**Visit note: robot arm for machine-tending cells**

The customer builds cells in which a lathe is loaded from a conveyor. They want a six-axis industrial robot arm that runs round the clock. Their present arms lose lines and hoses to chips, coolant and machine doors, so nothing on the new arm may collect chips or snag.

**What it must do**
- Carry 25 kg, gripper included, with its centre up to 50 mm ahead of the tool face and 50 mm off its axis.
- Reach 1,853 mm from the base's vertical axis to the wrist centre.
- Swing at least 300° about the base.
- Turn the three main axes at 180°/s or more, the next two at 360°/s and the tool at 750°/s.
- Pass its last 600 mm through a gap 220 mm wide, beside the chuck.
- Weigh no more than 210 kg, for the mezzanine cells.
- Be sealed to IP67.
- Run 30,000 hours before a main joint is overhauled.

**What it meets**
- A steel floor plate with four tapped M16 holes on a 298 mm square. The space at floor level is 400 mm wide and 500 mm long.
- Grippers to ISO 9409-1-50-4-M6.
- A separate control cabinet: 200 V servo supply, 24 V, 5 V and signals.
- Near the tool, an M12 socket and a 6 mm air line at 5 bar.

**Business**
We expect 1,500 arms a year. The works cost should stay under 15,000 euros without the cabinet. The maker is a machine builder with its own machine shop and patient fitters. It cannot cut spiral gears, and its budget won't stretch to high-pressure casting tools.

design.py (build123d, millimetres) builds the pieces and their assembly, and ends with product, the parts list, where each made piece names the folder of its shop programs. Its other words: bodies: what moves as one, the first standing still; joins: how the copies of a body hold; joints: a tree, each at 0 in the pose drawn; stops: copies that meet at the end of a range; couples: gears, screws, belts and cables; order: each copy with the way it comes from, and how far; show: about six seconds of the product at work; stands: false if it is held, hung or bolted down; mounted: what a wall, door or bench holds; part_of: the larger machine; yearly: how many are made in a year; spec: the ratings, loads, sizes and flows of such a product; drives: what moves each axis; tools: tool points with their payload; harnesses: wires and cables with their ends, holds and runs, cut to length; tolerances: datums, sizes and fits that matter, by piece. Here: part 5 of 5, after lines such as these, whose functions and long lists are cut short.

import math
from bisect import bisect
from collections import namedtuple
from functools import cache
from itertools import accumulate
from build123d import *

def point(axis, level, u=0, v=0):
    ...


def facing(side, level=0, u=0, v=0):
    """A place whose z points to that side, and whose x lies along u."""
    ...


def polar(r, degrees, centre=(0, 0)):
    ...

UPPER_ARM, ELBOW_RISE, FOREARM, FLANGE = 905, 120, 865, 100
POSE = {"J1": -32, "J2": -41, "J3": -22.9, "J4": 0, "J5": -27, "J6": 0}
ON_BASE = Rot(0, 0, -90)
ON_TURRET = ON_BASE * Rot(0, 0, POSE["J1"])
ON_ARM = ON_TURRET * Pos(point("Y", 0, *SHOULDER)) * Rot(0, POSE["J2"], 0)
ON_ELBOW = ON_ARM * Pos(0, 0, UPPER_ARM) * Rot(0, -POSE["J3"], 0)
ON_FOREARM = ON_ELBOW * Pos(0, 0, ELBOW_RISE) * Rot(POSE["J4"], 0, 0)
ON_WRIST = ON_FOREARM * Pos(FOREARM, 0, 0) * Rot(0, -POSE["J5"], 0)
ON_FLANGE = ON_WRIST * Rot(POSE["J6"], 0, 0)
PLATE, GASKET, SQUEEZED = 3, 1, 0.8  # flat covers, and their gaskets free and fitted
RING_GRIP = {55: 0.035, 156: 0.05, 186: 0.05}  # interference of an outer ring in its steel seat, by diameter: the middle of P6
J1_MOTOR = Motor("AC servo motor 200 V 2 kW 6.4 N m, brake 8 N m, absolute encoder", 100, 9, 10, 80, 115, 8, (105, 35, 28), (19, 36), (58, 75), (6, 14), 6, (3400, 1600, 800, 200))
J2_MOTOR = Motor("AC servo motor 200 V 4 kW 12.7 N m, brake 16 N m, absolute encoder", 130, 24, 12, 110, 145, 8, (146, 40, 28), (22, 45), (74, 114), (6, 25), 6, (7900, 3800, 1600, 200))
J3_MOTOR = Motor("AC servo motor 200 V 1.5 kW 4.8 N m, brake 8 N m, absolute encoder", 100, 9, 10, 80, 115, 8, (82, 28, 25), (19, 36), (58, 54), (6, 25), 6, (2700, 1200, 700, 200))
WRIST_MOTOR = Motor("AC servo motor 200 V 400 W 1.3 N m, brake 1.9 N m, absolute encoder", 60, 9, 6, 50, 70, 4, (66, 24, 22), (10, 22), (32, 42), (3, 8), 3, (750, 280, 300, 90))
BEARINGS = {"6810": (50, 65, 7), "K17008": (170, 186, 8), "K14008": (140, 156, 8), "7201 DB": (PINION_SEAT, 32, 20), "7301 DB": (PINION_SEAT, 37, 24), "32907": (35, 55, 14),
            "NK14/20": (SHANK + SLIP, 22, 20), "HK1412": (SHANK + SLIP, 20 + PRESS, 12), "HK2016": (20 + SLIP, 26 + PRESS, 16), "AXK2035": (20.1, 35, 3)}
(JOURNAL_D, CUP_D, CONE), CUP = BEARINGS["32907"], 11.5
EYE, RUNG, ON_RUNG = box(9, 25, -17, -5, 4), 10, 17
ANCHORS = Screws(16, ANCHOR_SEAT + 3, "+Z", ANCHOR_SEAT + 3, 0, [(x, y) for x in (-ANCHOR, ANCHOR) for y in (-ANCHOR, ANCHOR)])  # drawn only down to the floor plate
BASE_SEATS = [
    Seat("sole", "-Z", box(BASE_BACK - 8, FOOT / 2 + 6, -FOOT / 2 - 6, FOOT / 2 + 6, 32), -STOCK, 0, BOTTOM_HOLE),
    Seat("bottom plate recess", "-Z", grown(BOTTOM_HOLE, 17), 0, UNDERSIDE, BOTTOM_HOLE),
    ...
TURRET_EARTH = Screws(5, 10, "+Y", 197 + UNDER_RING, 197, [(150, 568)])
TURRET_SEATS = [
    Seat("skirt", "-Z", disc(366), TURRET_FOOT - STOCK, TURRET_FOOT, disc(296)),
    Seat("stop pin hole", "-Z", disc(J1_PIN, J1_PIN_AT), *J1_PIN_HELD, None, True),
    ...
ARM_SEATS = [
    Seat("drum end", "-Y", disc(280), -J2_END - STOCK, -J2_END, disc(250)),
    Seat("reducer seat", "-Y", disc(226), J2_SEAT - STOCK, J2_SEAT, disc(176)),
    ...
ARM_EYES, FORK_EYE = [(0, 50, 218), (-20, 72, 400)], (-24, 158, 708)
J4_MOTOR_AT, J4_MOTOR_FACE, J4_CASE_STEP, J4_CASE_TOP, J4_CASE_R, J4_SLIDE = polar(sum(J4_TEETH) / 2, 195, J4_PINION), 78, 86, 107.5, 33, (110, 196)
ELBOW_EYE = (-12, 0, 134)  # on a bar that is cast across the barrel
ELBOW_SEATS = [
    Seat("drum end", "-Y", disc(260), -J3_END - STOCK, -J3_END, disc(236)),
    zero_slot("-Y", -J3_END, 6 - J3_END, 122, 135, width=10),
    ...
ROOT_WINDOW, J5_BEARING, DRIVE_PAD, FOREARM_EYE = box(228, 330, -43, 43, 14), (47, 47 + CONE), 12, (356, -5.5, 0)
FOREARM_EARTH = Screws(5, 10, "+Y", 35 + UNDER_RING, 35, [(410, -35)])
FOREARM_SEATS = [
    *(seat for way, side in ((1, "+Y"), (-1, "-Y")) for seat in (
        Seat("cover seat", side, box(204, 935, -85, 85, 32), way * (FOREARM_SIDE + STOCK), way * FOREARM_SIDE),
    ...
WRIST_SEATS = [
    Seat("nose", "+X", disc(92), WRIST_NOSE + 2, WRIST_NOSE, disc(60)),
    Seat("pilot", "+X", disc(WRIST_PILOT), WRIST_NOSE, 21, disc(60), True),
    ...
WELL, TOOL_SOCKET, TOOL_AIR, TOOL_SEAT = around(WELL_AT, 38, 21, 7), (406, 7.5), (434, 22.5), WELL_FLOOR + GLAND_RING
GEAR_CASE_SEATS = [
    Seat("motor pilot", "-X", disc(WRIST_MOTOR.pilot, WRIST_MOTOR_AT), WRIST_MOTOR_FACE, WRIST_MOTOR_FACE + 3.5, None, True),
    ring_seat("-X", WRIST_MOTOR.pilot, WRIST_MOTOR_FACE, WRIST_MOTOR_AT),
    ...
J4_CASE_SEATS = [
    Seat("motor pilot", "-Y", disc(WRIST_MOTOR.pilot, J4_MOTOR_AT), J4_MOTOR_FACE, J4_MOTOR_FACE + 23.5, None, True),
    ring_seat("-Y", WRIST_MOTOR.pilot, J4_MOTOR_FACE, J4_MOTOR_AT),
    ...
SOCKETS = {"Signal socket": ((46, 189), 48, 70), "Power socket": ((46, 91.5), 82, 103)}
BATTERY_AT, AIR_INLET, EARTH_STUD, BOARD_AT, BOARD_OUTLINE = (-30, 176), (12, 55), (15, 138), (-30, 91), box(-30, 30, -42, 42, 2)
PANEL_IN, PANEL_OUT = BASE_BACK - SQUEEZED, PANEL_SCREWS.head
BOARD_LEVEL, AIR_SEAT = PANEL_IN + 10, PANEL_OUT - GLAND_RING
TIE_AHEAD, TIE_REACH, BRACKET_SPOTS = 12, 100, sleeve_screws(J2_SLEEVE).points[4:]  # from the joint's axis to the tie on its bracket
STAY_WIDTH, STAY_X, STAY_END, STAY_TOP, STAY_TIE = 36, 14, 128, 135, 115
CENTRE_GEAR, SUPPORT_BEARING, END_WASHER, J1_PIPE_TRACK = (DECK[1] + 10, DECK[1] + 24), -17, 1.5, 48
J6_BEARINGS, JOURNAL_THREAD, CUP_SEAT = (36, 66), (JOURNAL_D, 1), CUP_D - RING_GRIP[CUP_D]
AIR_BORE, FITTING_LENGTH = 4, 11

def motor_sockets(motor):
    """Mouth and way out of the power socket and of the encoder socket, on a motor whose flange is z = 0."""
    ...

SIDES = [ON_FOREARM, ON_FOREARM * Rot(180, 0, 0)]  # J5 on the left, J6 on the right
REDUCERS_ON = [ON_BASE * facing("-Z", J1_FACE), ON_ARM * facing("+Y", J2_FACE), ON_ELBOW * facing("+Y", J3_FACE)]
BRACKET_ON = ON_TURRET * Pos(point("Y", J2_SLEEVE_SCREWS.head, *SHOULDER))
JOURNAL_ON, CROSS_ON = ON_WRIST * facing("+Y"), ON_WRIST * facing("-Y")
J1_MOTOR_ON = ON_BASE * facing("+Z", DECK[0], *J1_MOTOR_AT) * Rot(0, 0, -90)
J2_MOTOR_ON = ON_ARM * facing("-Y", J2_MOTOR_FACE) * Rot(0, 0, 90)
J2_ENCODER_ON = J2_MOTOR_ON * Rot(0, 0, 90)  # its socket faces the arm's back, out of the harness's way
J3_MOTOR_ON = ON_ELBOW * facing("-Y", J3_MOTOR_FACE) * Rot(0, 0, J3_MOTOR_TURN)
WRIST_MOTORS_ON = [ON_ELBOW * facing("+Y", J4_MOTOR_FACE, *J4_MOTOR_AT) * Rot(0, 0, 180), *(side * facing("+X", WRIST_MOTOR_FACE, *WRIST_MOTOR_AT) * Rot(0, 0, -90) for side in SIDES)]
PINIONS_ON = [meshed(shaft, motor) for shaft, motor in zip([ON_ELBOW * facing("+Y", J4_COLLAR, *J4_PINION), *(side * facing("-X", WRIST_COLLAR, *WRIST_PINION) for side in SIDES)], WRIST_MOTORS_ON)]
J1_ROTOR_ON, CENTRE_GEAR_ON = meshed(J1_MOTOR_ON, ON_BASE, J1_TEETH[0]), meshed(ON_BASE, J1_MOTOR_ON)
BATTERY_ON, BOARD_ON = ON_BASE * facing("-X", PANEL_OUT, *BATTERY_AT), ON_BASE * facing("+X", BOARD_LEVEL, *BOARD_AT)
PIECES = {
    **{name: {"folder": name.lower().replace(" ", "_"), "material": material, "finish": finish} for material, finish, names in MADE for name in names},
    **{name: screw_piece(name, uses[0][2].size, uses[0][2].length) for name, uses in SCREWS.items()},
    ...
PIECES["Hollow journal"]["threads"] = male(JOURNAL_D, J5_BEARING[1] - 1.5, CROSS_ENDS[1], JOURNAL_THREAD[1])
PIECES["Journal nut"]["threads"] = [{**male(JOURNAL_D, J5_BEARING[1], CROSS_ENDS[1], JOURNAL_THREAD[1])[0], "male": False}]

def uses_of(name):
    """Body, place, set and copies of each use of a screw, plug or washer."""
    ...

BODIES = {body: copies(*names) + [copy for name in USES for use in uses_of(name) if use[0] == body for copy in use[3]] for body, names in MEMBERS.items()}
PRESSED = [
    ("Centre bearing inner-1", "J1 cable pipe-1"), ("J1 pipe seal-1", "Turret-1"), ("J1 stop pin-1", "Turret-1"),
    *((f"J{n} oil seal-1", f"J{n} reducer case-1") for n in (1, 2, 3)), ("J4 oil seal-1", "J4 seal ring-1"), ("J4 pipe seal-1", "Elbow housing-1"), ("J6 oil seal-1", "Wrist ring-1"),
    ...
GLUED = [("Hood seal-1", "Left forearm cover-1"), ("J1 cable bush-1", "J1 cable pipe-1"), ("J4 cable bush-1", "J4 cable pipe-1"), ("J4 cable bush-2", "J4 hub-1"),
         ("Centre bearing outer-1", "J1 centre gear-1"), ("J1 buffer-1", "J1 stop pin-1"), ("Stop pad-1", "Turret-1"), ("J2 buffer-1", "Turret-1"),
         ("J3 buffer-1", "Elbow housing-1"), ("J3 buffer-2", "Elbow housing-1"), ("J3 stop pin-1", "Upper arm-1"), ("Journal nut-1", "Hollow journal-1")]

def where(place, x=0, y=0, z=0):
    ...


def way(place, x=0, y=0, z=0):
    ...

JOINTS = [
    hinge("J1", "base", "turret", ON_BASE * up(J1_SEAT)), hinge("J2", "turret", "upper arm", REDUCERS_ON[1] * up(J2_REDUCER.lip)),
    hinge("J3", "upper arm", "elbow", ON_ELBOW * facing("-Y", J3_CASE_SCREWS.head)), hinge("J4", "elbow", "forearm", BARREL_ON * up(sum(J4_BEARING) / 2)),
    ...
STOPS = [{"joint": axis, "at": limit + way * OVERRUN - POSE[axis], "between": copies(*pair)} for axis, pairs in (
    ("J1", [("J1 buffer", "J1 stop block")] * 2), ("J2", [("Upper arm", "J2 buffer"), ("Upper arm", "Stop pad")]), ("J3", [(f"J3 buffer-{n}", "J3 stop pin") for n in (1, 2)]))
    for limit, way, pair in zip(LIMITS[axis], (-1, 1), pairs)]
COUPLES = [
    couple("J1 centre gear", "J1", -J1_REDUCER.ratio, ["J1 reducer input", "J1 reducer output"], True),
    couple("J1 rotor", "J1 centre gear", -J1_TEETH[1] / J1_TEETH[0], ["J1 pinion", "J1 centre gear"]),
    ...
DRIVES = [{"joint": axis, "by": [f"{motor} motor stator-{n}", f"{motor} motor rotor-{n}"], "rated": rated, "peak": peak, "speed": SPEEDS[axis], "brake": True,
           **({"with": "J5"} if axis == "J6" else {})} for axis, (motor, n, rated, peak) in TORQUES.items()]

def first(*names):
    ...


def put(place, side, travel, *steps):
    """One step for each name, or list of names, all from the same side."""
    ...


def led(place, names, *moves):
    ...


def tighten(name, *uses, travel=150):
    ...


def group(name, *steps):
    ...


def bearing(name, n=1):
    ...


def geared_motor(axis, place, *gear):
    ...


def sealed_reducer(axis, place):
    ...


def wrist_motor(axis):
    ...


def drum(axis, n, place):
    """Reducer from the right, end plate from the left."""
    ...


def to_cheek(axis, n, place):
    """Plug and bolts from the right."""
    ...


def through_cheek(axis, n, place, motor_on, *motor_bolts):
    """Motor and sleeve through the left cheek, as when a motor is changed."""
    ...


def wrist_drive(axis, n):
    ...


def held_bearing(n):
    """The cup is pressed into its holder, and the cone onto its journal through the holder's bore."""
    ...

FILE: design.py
BASE_STEPS = [
    first("Base"), *put(ON_BASE, "+Z", 140, "J1 pipe O-ring", "J1 cable pipe"), *tighten("Pipe screw", 0), *put(ON_BASE, "+Z", 140, bearing("Centre bearing")),
    group("centre gear", first("J1 centre gear"), *put(ON_BASE, "+Z", 20, "J1 reducer input"), *tighten("Sun gear screw")),
    sealed_reducer("J1", REDUCERS_ON[0]), *put(ON_BASE, "+Z", 140, "@centre gear", "@J1 reducer", "J1 centre O-ring"), *tighten("J1 case bolt"),
    *put(ON_BASE, "+Z", 80, "J1 stop block"), *tighten("Stop block screw"),
    geared_motor("J1", J1_ROTOR_ON, "J1 pinion", "J1 pinion washer"), *put(ON_BASE, "-Z", 290, "@J1 motor"), *tighten("Motor bolt", 0, travel=260),
    *put(ON_BASE, "-Z", 150, "Cable stay"), *tighten("Base screw", 0),
    group("turret", first("Turret"), *put(ON_TURRET, "-Z", 100, "J1 pipe seal", "J1 stop pin", "J1 buffer"), *put(ON_TURRET, "+X", 80, "Stop pad"), *put(ON_TURRET, "+Z", 360, "J2 buffer")),
    *put(ON_BASE, "+Z", 60, "@turret"), *put(ON_BASE, "+Z", 480, "J1 bolt ring"), *tighten("J1 output bolt", travel=480), *put(ON_BASE, "+Z", 480, "J1 cable bush"),
]
# The harness comes with the panel, and is drawn through J1 and up the left cheek before the hatch is shut. It is led on as each link is added.
ARM_STEPS = [*put(ON_BASE, "+Z", 360, "Hatch gasket"), *tighten("Gasket washer", 1, travel=360), *put(ON_BASE, "+Z", 360, "Turret hatch"), *tighten("Hatch screw", travel=360),
             group("upper arm", first("Upper arm"), *drum("J2", 1, ON_ARM)), *put(ON_BASE, "+Z", 320, "@upper arm"),
             *to_cheek("J2", 1, ON_TURRET), *through_cheek("J2", 1, ON_TURRET, J2_MOTOR_ON, "J2 motor bolt"),
             led(ON_TURRET, ["Tie bracket"], (0, 8, 0), (0, 0, 70), (0, 70, 0)), *tighten("Bracket screw"), *tighten("Earth screw", 0)]
ELBOW_STEPS = [
    group("elbow", first("Elbow housing"),
          *put(ON_ELBOW, "-Y", 50, "J3 buffer"), *drum("J3", 2, ON_ELBOW),
          group("spindle", first("J4 hub"), group("seal ring", first("J4 seal ring"), *put(ON_ELBOW, "-X", 20, "J4 oil seal")),
                *put(ON_ELBOW, "-X", 50, "@seal ring", bearing("J4 bearing"), "Barrel O-ring", "J4 shim", "J4 ring gear", "J4 pipe O-ring", "J4 cable pipe", "J4 cable bush-1"),
                *tighten("J4 bearing bolt"), *tighten("Pipe screw", 1), *put(ON_ELBOW, "+X", 30, "J4 cable bush-2", "J4 hub O-ring", "Forearm dowel")),
          *put(ON_ELBOW, "+X", 90, "J4 pipe seal", "@spindle"), *tighten("J4 ring bolt")),
    *put(ON_ARM, "+Z", 320, "@elbow"), *to_cheek("J3", 2, ON_ARM), *put(ON_ARM, "-Y", 100, "J3 stop pin"),
    # J4's drive goes in through the left cheek, as when its motor is changed; its screws are reached through the pinion's bore.
    group("J4 drive", *wrist_motor("J4"), *put(ON_ELBOW, "+Y", 40, "Wrist motor O-ring-1", "J4 gear case"), *tighten("Wrist motor screw", 0), *put(ON_ELBOW, "-Y", 130, "J4 case O-ring")),
    led(ON_ELBOW, ["@J4 drive"], point("Y", 0, *polar(*J4_SLIDE)), (-15, 0, -38), (0, 260, 0)), *put(ON_ELBOW, "+Y", 160, "J4 needle bearing"), *tighten("J4 case screw"),
    group("cartridge", first("J4 hypoid pinion"), *put(PINIONS_ON[0], "+X", 30, "Wheel key-1"), *put(ON_ELBOW, "+Y", 50, "J4 wheel", "J4 wheel shim", "Pinion shim-1"),
          group("bearing cup", first("J4 cartridge"), *put(ON_ELBOW, "-Y", 40, "J4 small O-ring", "Cartridge O-ring"), *put(ON_ELBOW, "+Y", 40, bearing("J4 pinion bearing"))),
          *put(ON_ELBOW, "+Y", 50, "@bearing cup", "Pinion nut-1")),
    *put(ON_ELBOW, "+Y", 180, "@cartridge", "Cap shim", "Cap O-ring", "J4 pinion cap"), *tighten("Pinion cap screw"), *tighten("Wrist plug", 0),
    *through_cheek("J3", 2, ON_ARM, J3_MOTOR_ON, "Motor bolt", 1),
]
FOREARM_STEPS = [
    # The forearm is bolted on empty, so that a straight driver has its whole hollow to work in.
    *put(ON_FOREARM, "+X", 60, "Forearm"), *(led(ON_FOREARM, [bolt], (60, 0, 0), (0, 130, 0)) for bolt in uses_of("Forearm bolt")[0][3]), *tighten("Earth screw", 1),
    *put(ON_FOREARM, "+Y", 50, "J5 oil seal-1"), *put(ON_FOREARM, "-Y", 50, "J5 oil seal-2"),
    group("wrist", first("Wrist body"), *tighten("Wrist plug", 5)), *put(ON_FOREARM, "+X", 120, "@wrist"),
    group("journal", first("Hollow journal"), *put(CROSS_ON, "-Z", 30, "Stem needle bearing-1"), *put(CROSS_ON, "+Z", 30, "Stem needle bearing-2")),
    led(ON_WRIST, ["@journal"], (0, 48, 0), (100, 0, 0)), *put(ON_WRIST, "-Y", 60, "Seal sleeve"), *held_bearing(2), *put(ON_WRIST, "-Y", 60, "Journal nut"), *wrist_drive("J6", 2),
    *put(ON_WRIST, "-Y", 80, bearing("Stem thrust bearing", 2), "J6 ring gear"),
    *(led(ON_WRIST, names, (0, 24, 0), (100, 0, 0)) for names in (bearing("Stem thrust bearing"), ["Bevel pinion"], ["Stem shim"], ["Stem washer"])), *tighten("Stem screw"),
    *put(ON_WRIST, "+Y", 60, "J5 journal", "Bearing shim-1"), *held_bearing(1), *wrist_drive("J5", 1), *put(ON_WRIST, "+Y", 60, "J5 ring gear", "J5 pin"), *tighten("J5 gear bolt"),
    group("flange", first("Wrist ring"), *put(ON_WRIST, "+X", 90, bearing("J6 bearing", 2), "Bearing shim-3", "J6 oil seal", "Tool flange"),
          *put(ON_WRIST, "-X", 50, bearing("J6 bearing"), "Wrist O-ring", "Bearing shim-2", "Bevel wheel", "J6 pin"), *tighten("Bevel wheel bolt")),
    *put(ON_WRIST, "+X", 70, "@flange"), *tighten("Wrist ring bolt"),
]
PANEL_STEPS = [
    group("panel", first("Connector panel"), *put(ON_BASE, "-X", 60, *SOCKETS, "Fitting seal-1", "Air coupling-1", "Battery case", "Cell", "Battery lid"), *tighten("Socket screw"),
          *tighten("Base screw", 3), *tighten("Earth stud"), *put(ON_BASE, "+X", 60, "Earth nut", "Coupling nut"),
          *tighten("Standoff screw"), *put(ON_BASE, "+X", 60, "Standoff", "Encoder board"), *tighten("Board screw")),
    *put(ON_BASE, "-X", 70, "Panel gasket", "@panel"), *tighten("Base screw", 2),
]
COVER_STEPS = [
    *put(ON_BASE, "-Z", 30, "Bottom gasket"), *tighten("Gasket washer", 0, travel=30), *put(ON_BASE, "-Z", 30, "Bottom plate"), *tighten("Base screw", 1),
    *put(ON_TURRET, "+Y", 40, "Shoulder gasket-1", "Left shoulder cover"), *put(ON_TURRET, "-Y", 40, "Shoulder gasket-2", "Right shoulder cover"), *tighten("Shoulder cover screw"),
    *put(ON_ARM, "+Y", 40, "Elbow gasket", "Hand hole gasket-1"), *put(ON_ARM, "-Y", 40, "Reducer gasket", "Hand hole gasket-2"),
    *put(ON_ARM, "-X", 40, "Door gasket"), *tighten("Gasket washer", 2, 3, 4, 5, 6, travel=40),
    group("elbow cover", first("Elbow cover"), *put(ON_ARM, "-Y", 20, "Clinch nut")),
    *put(ON_ARM, "+Y", 40, "@elbow cover", "Hand hole cover-1"), *put(ON_ARM, "-Y", 40, "Reducer cover", "Hand hole cover-2"),
    *put(ON_ARM, "-X", 40, "Arm door"), *tighten("Arm cover screw", travel=40), *tighten("Seal bolt"),
    *put(ON_ELBOW, "-X", 70, "Rear gasket", "Elbow rear cover"), *tighten("Rear cover screw"),
    group("left cover", first("Left forearm cover"), *put(ON_FOREARM, "-Y", 30, "Well gasket", "Coupling box"), *tighten("Coupling box screw"),
          *put(ON_FOREARM, "+Y", 60, "Fitting seal-2", "Fitting seal-3", "Tool socket", "Air coupling-2", "Hood seal", "Tool hood"), *tighten("Hood screw")),
    *put(ON_FOREARM, "+Y", 40, "Forearm gasket-1", "@left cover"), *put(ON_FOREARM, "-Y", 40, "Forearm gasket-2", "Right forearm cover"),
    *tighten("Nose cover screw"), *tighten("Heel cover screw"), *tighten("Port plug", 0, 1, 4, 5, 6, 7, travel=60),
    *tighten("J1 outlet plug"), *tighten("Lug plug"), *tighten("Wrist plug", 1, 2, 3, 4),
    *(led(ON_BASE, [f"Anchor {part}-{n}"], (0, 0, 60), (*spot, 0)) for part in ("washer", "bolt") for n, spot in enumerate(ANCHORS.points, 1)),
]

# ---------------------------------------------------------------- wiring
# Amplifiers, contactors, brake outputs and the stop circuit are in the controller's cabinet. From there come:
#   power socket:  three phases of 200 V and earth for each motor, from its own amplifier (J1 9 A, J2 16 A, J3 7 A, J4 to J6 2.8 A; at peak three times that, J2 twice);
#                  24 V for each brake (0.3 to 1 A), which falls in when the stop circuit opens; earth to the panel's stud, the turret and the forearm
#   signal socket: 5 V, 0.9 A and a serial pair for each encoder; 24 V, 0.7 A, two inputs and two outputs for the tool; all by way of the encoder board
#   battery:       6 V, 0.2 mA, through the board's fuse and diode to the encoders' counters
#   air coupling:  5 bar, by a 6 mm hose to the forearm
# On the board the six encoders share one plug and pin-out (JST PH, 5 V); the tool's 24 V have a latching JST XA, which fits none of them.
# Each cable's screen has a pin of its own, and is earthed through the board's spacers. The forearm's harness, which twists most, unplugs behind the elbow's rear cover.
Supply = namedtuple("Supply", "motor name copy place plug phase amps brake brake_amps")
SUPPLIES = {"J1": Supply(J1_MOTOR, "J1", 1, J1_MOTOR_ON, "Mini-Fit 2x3", "AWG16", 9, "AWG22", 0.8), "J2": Supply(J2_MOTOR, "J2", 1, J2_MOTOR_ON, "Mega-Fit 2x3", "AWG12", 16, "AWG16", 1),
            "J3": Supply(J3_MOTOR, "J3", 1, J3_MOTOR_ON, "Mini-Fit 2x3", "AWG18", 7, "AWG22", 0.8),
            **{f"J{n + 3}": Supply(WRIST_MOTOR, "Wrist", n, place, "Micro-Fit 2x3", "AWG22", 2.8, "AWG24", 0.3) for n, place in enumerate(WRIST_MOTORS_ON, 1)}}
ENCODER_NETS = {axis: ["+5V", "GND", "VBAT", "GND", f"{axis}_SD", f"{axis}_NSD", "SCREEN"] for axis in SUPPLIES}
TOOL_NETS = ["+24V", "0V", "RI1", "RI2", "RO1", "RO2", "SCREEN"]
SERIAL_NETS = [net for nets in ENCODER_NETS.values() for net in nets[4:6]]
SIGNAL_NETS = ["+5V", "GND", "+5V", "GND", "VSENSE", "GND", *SERIAL_NETS, *TOOL_NETS[:6]]
BOARD_PLUGS = {"J1": SIGNAL_NETS, **{f"J{n}": nets for n, nets in enumerate([*ENCODER_NETS.values(), TOOL_NETS], 2)}, "J9": ["BAT", "GND"]}
FOREARM_SIGNALS = {"J5 encoder": ENCODER_NETS["J5"], "J6 encoder": ENCODER_NETS["J6"], "tool": TOOL_NETS}
CORE_COLOURS = ["red", "black", "orange", "grey", "blue", "white", "green"]  # the last is the sleeve on the screen's drain wire


def end(copy, by, place, at, out, **more):
    return {"on": copy, "by": by, "at": where(place, *at), "out": way(place, *out), **more}


def motor_end(axis, socket, **more):
    supply = SUPPLIES[axis]
    place = J2_ENCODER_ON if (axis, socket) == ("J2", 1) else supply.place
    return end(f"{supply.name} motor {('stator', 'encoder')[socket]}-{supply.copy}", (supply.plug, "Nano-Fit 2x4")[socket], place, *motor_sockets(supply.motor)[socket],
               row=way(place, y=1), keyed="numbered sleeves", **more)


def board_end(ref):
    return {"board": "Encoder board-1", "ref": ref, "keyed": "numbered sleeves"}


def socket_end(name, count):
    place = ON_BASE * facing("+X", PANEL_OUT + 14, *SOCKETS[name][0])
    return end(f"{name}-1", "lead", place, (0, 0, 0), (0, 0, 1), pins={str(k + 1): where(place, 5 * (k % 4 - 1.5), 5 * (k // 4 - count // 8)) for k in range(count)})


def tie(copy, place, at, along, **more):
    return {**({"tie": copy} if copy else {}), "at": where(place, *at), "along": way(place, *along), **more}


def via(place, *points):
    return [where(place, *spot) for spot in points]


def tied(*run):
    return {"via": list(run), "cover": "ties"}


def sleeved(*run):
    return {"via": list(run), "cover": "braid"}


def motor_wires(axis, start, before, finish=None, after=0):
    """Six wires between two ends, at each of which so many pins come before theirs."""
    supply = SUPPLIES[axis]
    leads = [*((name, supply.phase, colour, supply.amps) for name, colour in (("U", "red"), ("V", "white"), ("W", "black"))), ("PE", supply.phase, "green-yellow", 0),
             ("BK+", supply.brake, "yellow", supply.brake_amps), ("BK-", supply.brake, "blue", supply.brake_amps)]
    return [[name if name == "PE" else f"{axis}_{name}", f"{start}.{before + pin}", f"{finish or axis + ' power'}.{after + pin}", f"{size} PTFE flex 600 V {colour}", amps]
            for pin, (name, size, colour, amps) in enumerate(leads, 1)]


def earth_wire(start, finish, size):
    return ["PE", start, finish, f"{size} PTFE flex 600 V green-yellow"]


def signal_cable(start, finish, nets, before=0, after=0):
    return {"kind": "7x0.14 screened torsion robot cable", "d": 4.2, "from": start, "to": finish,
            "cores": [[net, str(before + pin), str(after + pin), colour, 0.15] for pin, (net, colour) in enumerate(zip(nets, CORE_COLOURS), 1)]}


def serial_pair(nets):
    return {"kind": "2x0.14 twisted pair", "d": 2.4, "from": "signal", "to": "board",
            "cores": [[net, *[str(SIGNAL_NETS.index(net) + 1)] * 2, colour, 0.05] for net, colour in zip(nets[4:6], CORE_COLOURS[4:])]}


# The plug pairs and the hose's union lie side by side in the top of the barrel: kind, place, and the free lengths before and after.
LINKS = {"power link": ("Mini-Fit 2x7", (20, 0, 186), 160, 120), "signal link": ("Micro-Fit 2x11", (20, -40, 180), 165, 160), "air link": ("fitting", (20, 36, 180), 175, 150)}


def links(out, mate):
    return {name: {"by": by, "at": where(ON_ELBOW, *at), "out": way(ON_ELBOW, out), "row": way(ON_ELBOW, y=1), "body": "elbow", "mates": f"{mate}.{name}"} for name, (by, at, *_) in LINKS.items()}


ARM_AXES, UPWARD, FORWARD = list(SUPPLIES)[1:], (0, 0, 1), (1, 0, 0)
WITH_ARM, WITH_ELBOW = {"after": "Earth screw-1"}, {"after": "J3 sleeve-1"}
HARNESSES = [
    {"name": "Panel", "after": "Encoder board-1",
     "ends": {"signal": socket_end("Signal socket", 24), "board": board_end("J1")},
     "runs": [["signal", 165, *via(ON_BASE, (-185, 43, 178), (-170, 22, 134), (-182, 0, 96)), "board"]],
     "wires": [[net, f"signal.{pin}", f"board.{pin}", f"AWG24 {CORE_COLOURS[(pin - 1) % 6]}", 0.5] for pin, net in enumerate(SIGNAL_NETS, 1) if net not in SERIAL_NETS],
     "cables": [serial_pair(nets) for nets in ENCODER_NETS.values()]},
    {"name": "Battery", "after": "Encoder board-1",
     "ends": {"cells": end("Battery case-1", "lead", BATTERY_ON, (0, 0, -49), (0, 0, -1), pitch=4, row=way(ON_BASE, y=1)), "board": board_end("J9")},
     "runs": [{"via": ["cells", 95, *via(ON_BASE, (-165, -30, 165), (-168, -28, 134)), "board"], "cover": "twisted"}],
     "wires": [["BAT", "cells.1", "board.1", "AWG24 red", 0.01], ["GND", "cells.2", "board.2", "AWG24 black", 0.01]]},
    {"name": "J1 encoder", "after": "@panel",
     "ends": {"board": board_end("J2"), "encoder": motor_end("J1", 1)},
     "runs": [["board", 200, *via(ON_BASE, (-175, -48, 118), (-140, -78, 95), (-105, -90, 76), (-84, -72, 72)), "encoder"]],
     "cables": [signal_cable("board", "encoder", ENCODER_NETS["J1"])]},
    {"name": "Arm", "after": "@panel",
     "ends": {"power": socket_end("Power socket", 39), "earth": end("Earth stud-1", "ring M4", ON_BASE, (PANEL_IN, *EARTH_STUD), (0, 0, -1), row=way(ON_BASE, 1)),
              "turret earth": end("Earth screw-1", "ring M5", ON_TURRET, point("Y", TURRET_EARTH.joint, *TURRET_EARTH.points[0]), (-0.8, 0, 0.6), row=way(ON_TURRET, y=1), **WITH_ARM),
              "air in": end("Air coupling-1", "fitting", ON_BASE, (AIR_SEAT + FITTING_LENGTH, *AIR_INLET), FORWARD),
              **links(1, "Forearm"), "tool board": board_end("J8"), "J1 power": motor_end("J1", 0),
              **{f"{axis} {name}": motor_end(axis, k, **when) for axis, when in zip(ARM_AXES, (WITH_ARM, WITH_ELBOW, WITH_ELBOW)) for k, name in enumerate(("power", "encoder"))},
              **{f"{axis} board": board_end(f"J{n}") for n, axis in enumerate(ARM_AXES, 3)}},
     "holds": {"gather": tie(None, ON_BASE, (-95, 0, 36), FORWARD), "base": tie("Cable stay-1", ON_BASE, (STAY_X - 11, 0, STAY_TIE), UPWARD),
               "turret": tie("Tie bracket-1", BRACKET_ON, (TIE_AHEAD, PLATE + 11, -TIE_REACH), UPWARD, **WITH_ARM),
               "arm foot": tie("Upper arm-1", ON_ARM * Pos(ARM_EYES[0]), (0, 15, ON_RUNG), UPWARD, **WITH_ARM),
               "arm": tie("Upper arm-1", ON_ARM * Pos(ARM_EYES[1]), (0, 15, ON_RUNG), UPWARD, **WITH_ARM),
               "fork": tie("Upper arm-1", ON_ARM * Pos(FORK_EYE), (0, 14, -ON_RUNG), UPWARD, **WITH_ARM),
               "elbow": tie("Elbow housing-1", ON_ELBOW * Pos(ELBOW_EYE), (ON_RUNG, 0, -14), FORWARD, **WITH_ELBOW)},
     "runs": [*([f"{name} board", 170 - 5 * k, *via(ON_BASE, (-178, -42, 108 - 9 * k), (-140, -22, 56 - 3 * k)), "gather"] for k, name in enumerate([*ARM_AXES, "tool"])),
              tied("power", 170, *via(ON_BASE, (-178, 43, 86), (-145, 20, 46)), "gather"),
              ["air in", 140, *via(ON_BASE, (-160, 8, 42)), "gather"],
              ["power", 100, *via(ON_BASE, (-194, 38, 86), (-200, 19, 84), (-218, 15, 96)), "earth"],
              tied("power", 270, *via(ON_BASE, (-165, 30, 104), (-148, -30, 128), (-130, -85, 135), (-95, -98, 135)), "J1 power"),
              sleeved("gather", 160, *via(ON_BASE, (-40, 0, 38), (-2, 0, 68)), "base"),
              sleeved("base", 618, *via(ON_TURRET, (0, 0, 230), (0, 0, 360), (12, 35, 405), (50, 136, 412), (78, 188, 455), (87, 200, 505)), "turret"),
              ["turret", 88, *via(ON_TURRET, (91, 208, 585), (110, 204, 598)), "turret earth"],
              sleeved("turret", 390, *via(ON_TURRET, (84, 212, 600), (77, 200, 642)), *via(ON_ARM, (0, 174, 8), (0, 150, 44), (0, 118, 100), (0, 80, 170)), "arm foot"),
              tied("arm foot", 255, *via(ON_ARM, (5, 55, 268), (10, 25, 262), (8, 26, 190), (2, 50, 130)), "J2 power"),
              ["arm foot", 440, *via(ON_ARM, (-10, 65, 280), (-45, 65, 295), (-72, 68, 250), (-72, 90, 140), (-88, 114, 45), (-78, 121, 8)), "J2 encoder"],
              sleeved("arm foot", 190, "arm"),
              sleeved("arm", 311, *via(ON_ARM, (-22, 100, 550), (-24, 145, 625)), "fork"),
              sleeved("fork", 466, *via(ON_ARM, (-8, 172, 800), (0, 174, 855), (0, 155, 897)), *via(ON_ELBOW, (0, 120, 4), (-12, 94, 40), (-35, 68, 88), (-42, 25, 116)), "elbow"),
              tied("elbow", 205, *via(ON_ELBOW, (35, -12, 118), (25, -40, 108), (-30, -25, 95), (-58, 2, 76)), "J3 power"),
              ["elbow", 360, *via(ON_ELBOW, (45, -15, 124), (45, -60, 122), (0, -65, 105), (-55, -25, 80), (-72, 25, 68), (-56, 60, 60)), "J3 encoder"],
              tied("elbow", 120, *via(ON_ELBOW, (38, 4, 110), (48, 12, 78)), "J4 power"),
              ["elbow", 190, *via(ON_ELBOW, (50, -10, 120), (80, -45, 116), (84, -68, 90), (84, -54, 66)), "J4 encoder"],
              *(["elbow", length, *via(ON_ELBOW, (50, y / 4, 124), (78, y / 2, 150), (58, y, z - 4)), name] for name, (_, (_, y, z), length, _) in LINKS.items())],

     "wires": [*(wire for k, axis in enumerate(SUPPLIES) for wire in motor_wires(axis, "power", 6 * k, *(("power link", 6 * (k - 4)) if k > 3 else ()))),
               earth_wire("power.37", "earth.1", "AWG12"), earth_wire("power.38", "turret earth.1", "AWG12"), earth_wire("power.39", "power link.13", "AWG16")],
     "cables": [*(signal_cable(f"{axis} board", f"{axis} encoder", ENCODER_NETS[axis]) for axis in ARM_AXES[:3]),
                *(signal_cable(f"{name.split()[0]} board", "signal link", nets, after=7 * k) for k, (name, nets) in enumerate(FOREARM_SIGNALS.items())),
                {"kind": "PU hose 6x4", "d": 6, "from": "air in", "to": "air link"}]},
    {"name": "Forearm", "after": "@flange",
     "ends": {**links(-1, "Arm"), **{f"{axis} {name}": motor_end(axis, k) for axis in ARM_AXES[3:] for k, name in enumerate(("power", "encoder"))},
              "earth": end("Earth screw-2", "ring M5", ON_FOREARM, point("Y", FOREARM_EARTH.joint, *FOREARM_EARTH.points[0]), (0.8, 0, 0.6), row=way(ON_FOREARM, y=1)),
              "air out": end("Air coupling-2", "fitting", ON_FOREARM, point("Y", TOOL_SEAT - FITTING_LENGTH, *TOOL_AIR), (0, -1, 0), after="@left cover"),
              "tool": end("Tool socket-1", "Nano-Fit 2x4", ON_FOREARM, point("Y", TOOL_SEAT - FITTING_LENGTH, *TOOL_SOCKET), (0, -1, 0), row=way(ON_FOREARM, 1), keyed="white housing", after="@left cover")},
     "holds": {"barrel": tie("Elbow housing-1", ON_ELBOW * Pos(ELBOW_EYE), (ON_RUNG, 0, 12.5), FORWARD),
               "forearm": tie("Forearm-1", ON_FOREARM * Pos(FOREARM_EYE), (ON_RUNG, 12.5, 0), FORWARD)},
     "runs": [*([name, length, *via(ON_ELBOW, (-20, y, z), (-42, y / 2, 166), (-24, y / 6, 149)), "barrel"] for name, (_, (_, y, z), _, length) in LINKS.items()),
              sleeved("barrel", 600, *via(ON_FOREARM, (120, 0, 0), (215, 0, 0), (255, 30, 15), (275, -5, 36), (290, -36, 0), (302, 0, -36), (322, 30, -10)), "forearm"),
              *(tied("forearm", 224, *via(side, (425, 14, -14), (490, 30, -38)), f"{axis} power") for axis, side in zip(ARM_AXES[3:], SIDES)),
              *(["forearm", 134, *via(side, (432, 16, -4)), f"{axis} encoder"] for axis, side in zip(ARM_AXES[3:], SIDES)),
              ["forearm", 119, *via(ON_FOREARM, (425, 12, -4), (444, 28, -10)), "earth"],
              ["forearm", 53, *via(ON_FOREARM, (398, 13, 3)), "tool"],
              ["forearm", 95, *via(ON_FOREARM, (402, 4, 6), (426, 14, 18)), "air out"]],
     "wires": [*(wire for k, axis in enumerate(ARM_AXES[3:]) for wire in motor_wires(axis, "power link", 6 * k)), earth_wire("power link.13", "earth.1", "AWG16")],
     "cables": [*(signal_cable("signal link", name, nets, 7 * k) for k, (name, nets) in enumerate(FOREARM_SIGNALS.items())),
                {"kind": "PU hose 6x4", "d": 6, "from": "air link", "to": "air out"}]},
]


def bored(listed):
    """Pilots and bearing seats are held to H7."""
    return {"general": "ISO 2768-mK", "features": [{"at": list(point(seat.side, (seat.top + seat.floor) / 2, u, v)), "d": 2 * r, "size": "H7"}
                                                   for seat in listed if seat.fit for u, v, r in seat.outline]}


def ring_fit(d, *levels):
    """The turned seats of outer rings are held to IT6 about their drawn size."""
    return {"general": "ISO 2768-mK", "features": [{"at": [0, 0, level], "d": d - RING_GRIP[d], "size": "JS6"} for level in levels]}


def reach_for(seconds, **angles):
    return {"move": {axis: angle - POSE[axis] for axis, angle in angles.items()}, "seconds": seconds}


product = {
    "name": "Six-axis handling robot, 25 kg, 1,853 mm",
    "yearly": 1500,
    "pieces": PIECES,
    "bodies": BODIES,
    "joins": [[*pair, "press"] for pair in PRESSED] + [[*pair, "glue"] for pair in GLUED],
    "joints": JOINTS,
    "stops": STOPS,
    "couples": COUPLES,
    "drives": DRIVES,
    "tools": [{"on": "Tool flange-1", "at": where(ON_FLANGE, FLANGE), "payload_kg": 25}],
    "order": BASE_STEPS + PANEL_STEPS + ARM_STEPS + ELBOW_STEPS + FOREARM_STEPS + COVER_STEPS,
    "harnesses": HARNESSES,
    "show": [reach_for(1.3, J1=-88, J2=25, J3=-5, J4=0, J5=-60, J6=0), reach_for(0.6, J1=-88, J2=42, J3=-3, J4=0, J5=-45, J6=90),
             reach_for(0.6, J1=-88, J2=10, J3=-5, J4=0, J5=-75, J6=90), reach_for(1.5, J1=88, J2=-5, J3=-20, J4=180, J5=-15, J6=-190),
             reach_for(0.7, J1=88, J2=35, J3=28, J4=180, J5=-7, J6=-190), reach_for(1.5, **POSE)],
    "stands": False,
    "mounted": ["Base-1"],
    "part_of": "robot cell",
    "tolerances": {name: bored(listed) for name, listed in (("Base", BASE_SEATS), ("Turret", TURRET_SEATS), ("Upper arm", ARM_SEATS), ("Elbow housing", ELBOW_SEATS),
                                                            ("Forearm", FOREARM_SEATS), ("Wrist body", WRIST_SEATS),
                                                            ("J4 gear case", J4_CASE_SEATS), ("Wrist gear case", GEAR_CASE_SEATS))}
    | {"J2 end plate": ring_fit(BEARINGS["K17008"][1], SUPPORT_BEARING + 4), "J3 end plate": ring_fit(BEARINGS["K14008"][1], SUPPORT_BEARING + 4),
       "J5 cup holder": ring_fit(CUP_D, J5_BEARING[1] - 4), "Wrist ring": ring_fit(CUP_D, *(level + 7 for level in J6_BEARINGS))},
    "spec": {"grams": 210000, "volts": 200, "watts": 1000, "ip": 67, "mates": [["Tool flange-1", "PCD 50"], ["Base-1", "holes 298"]],
             "flows": [{"of": "air", "bar": 5, "in": where(ON_BASE, AIR_SEAT - 6, *AIR_INLET), "out": where(ON_FOREARM, *point("Y", TOOL_SEAT + 6, *TOOL_AIR))}]},
}
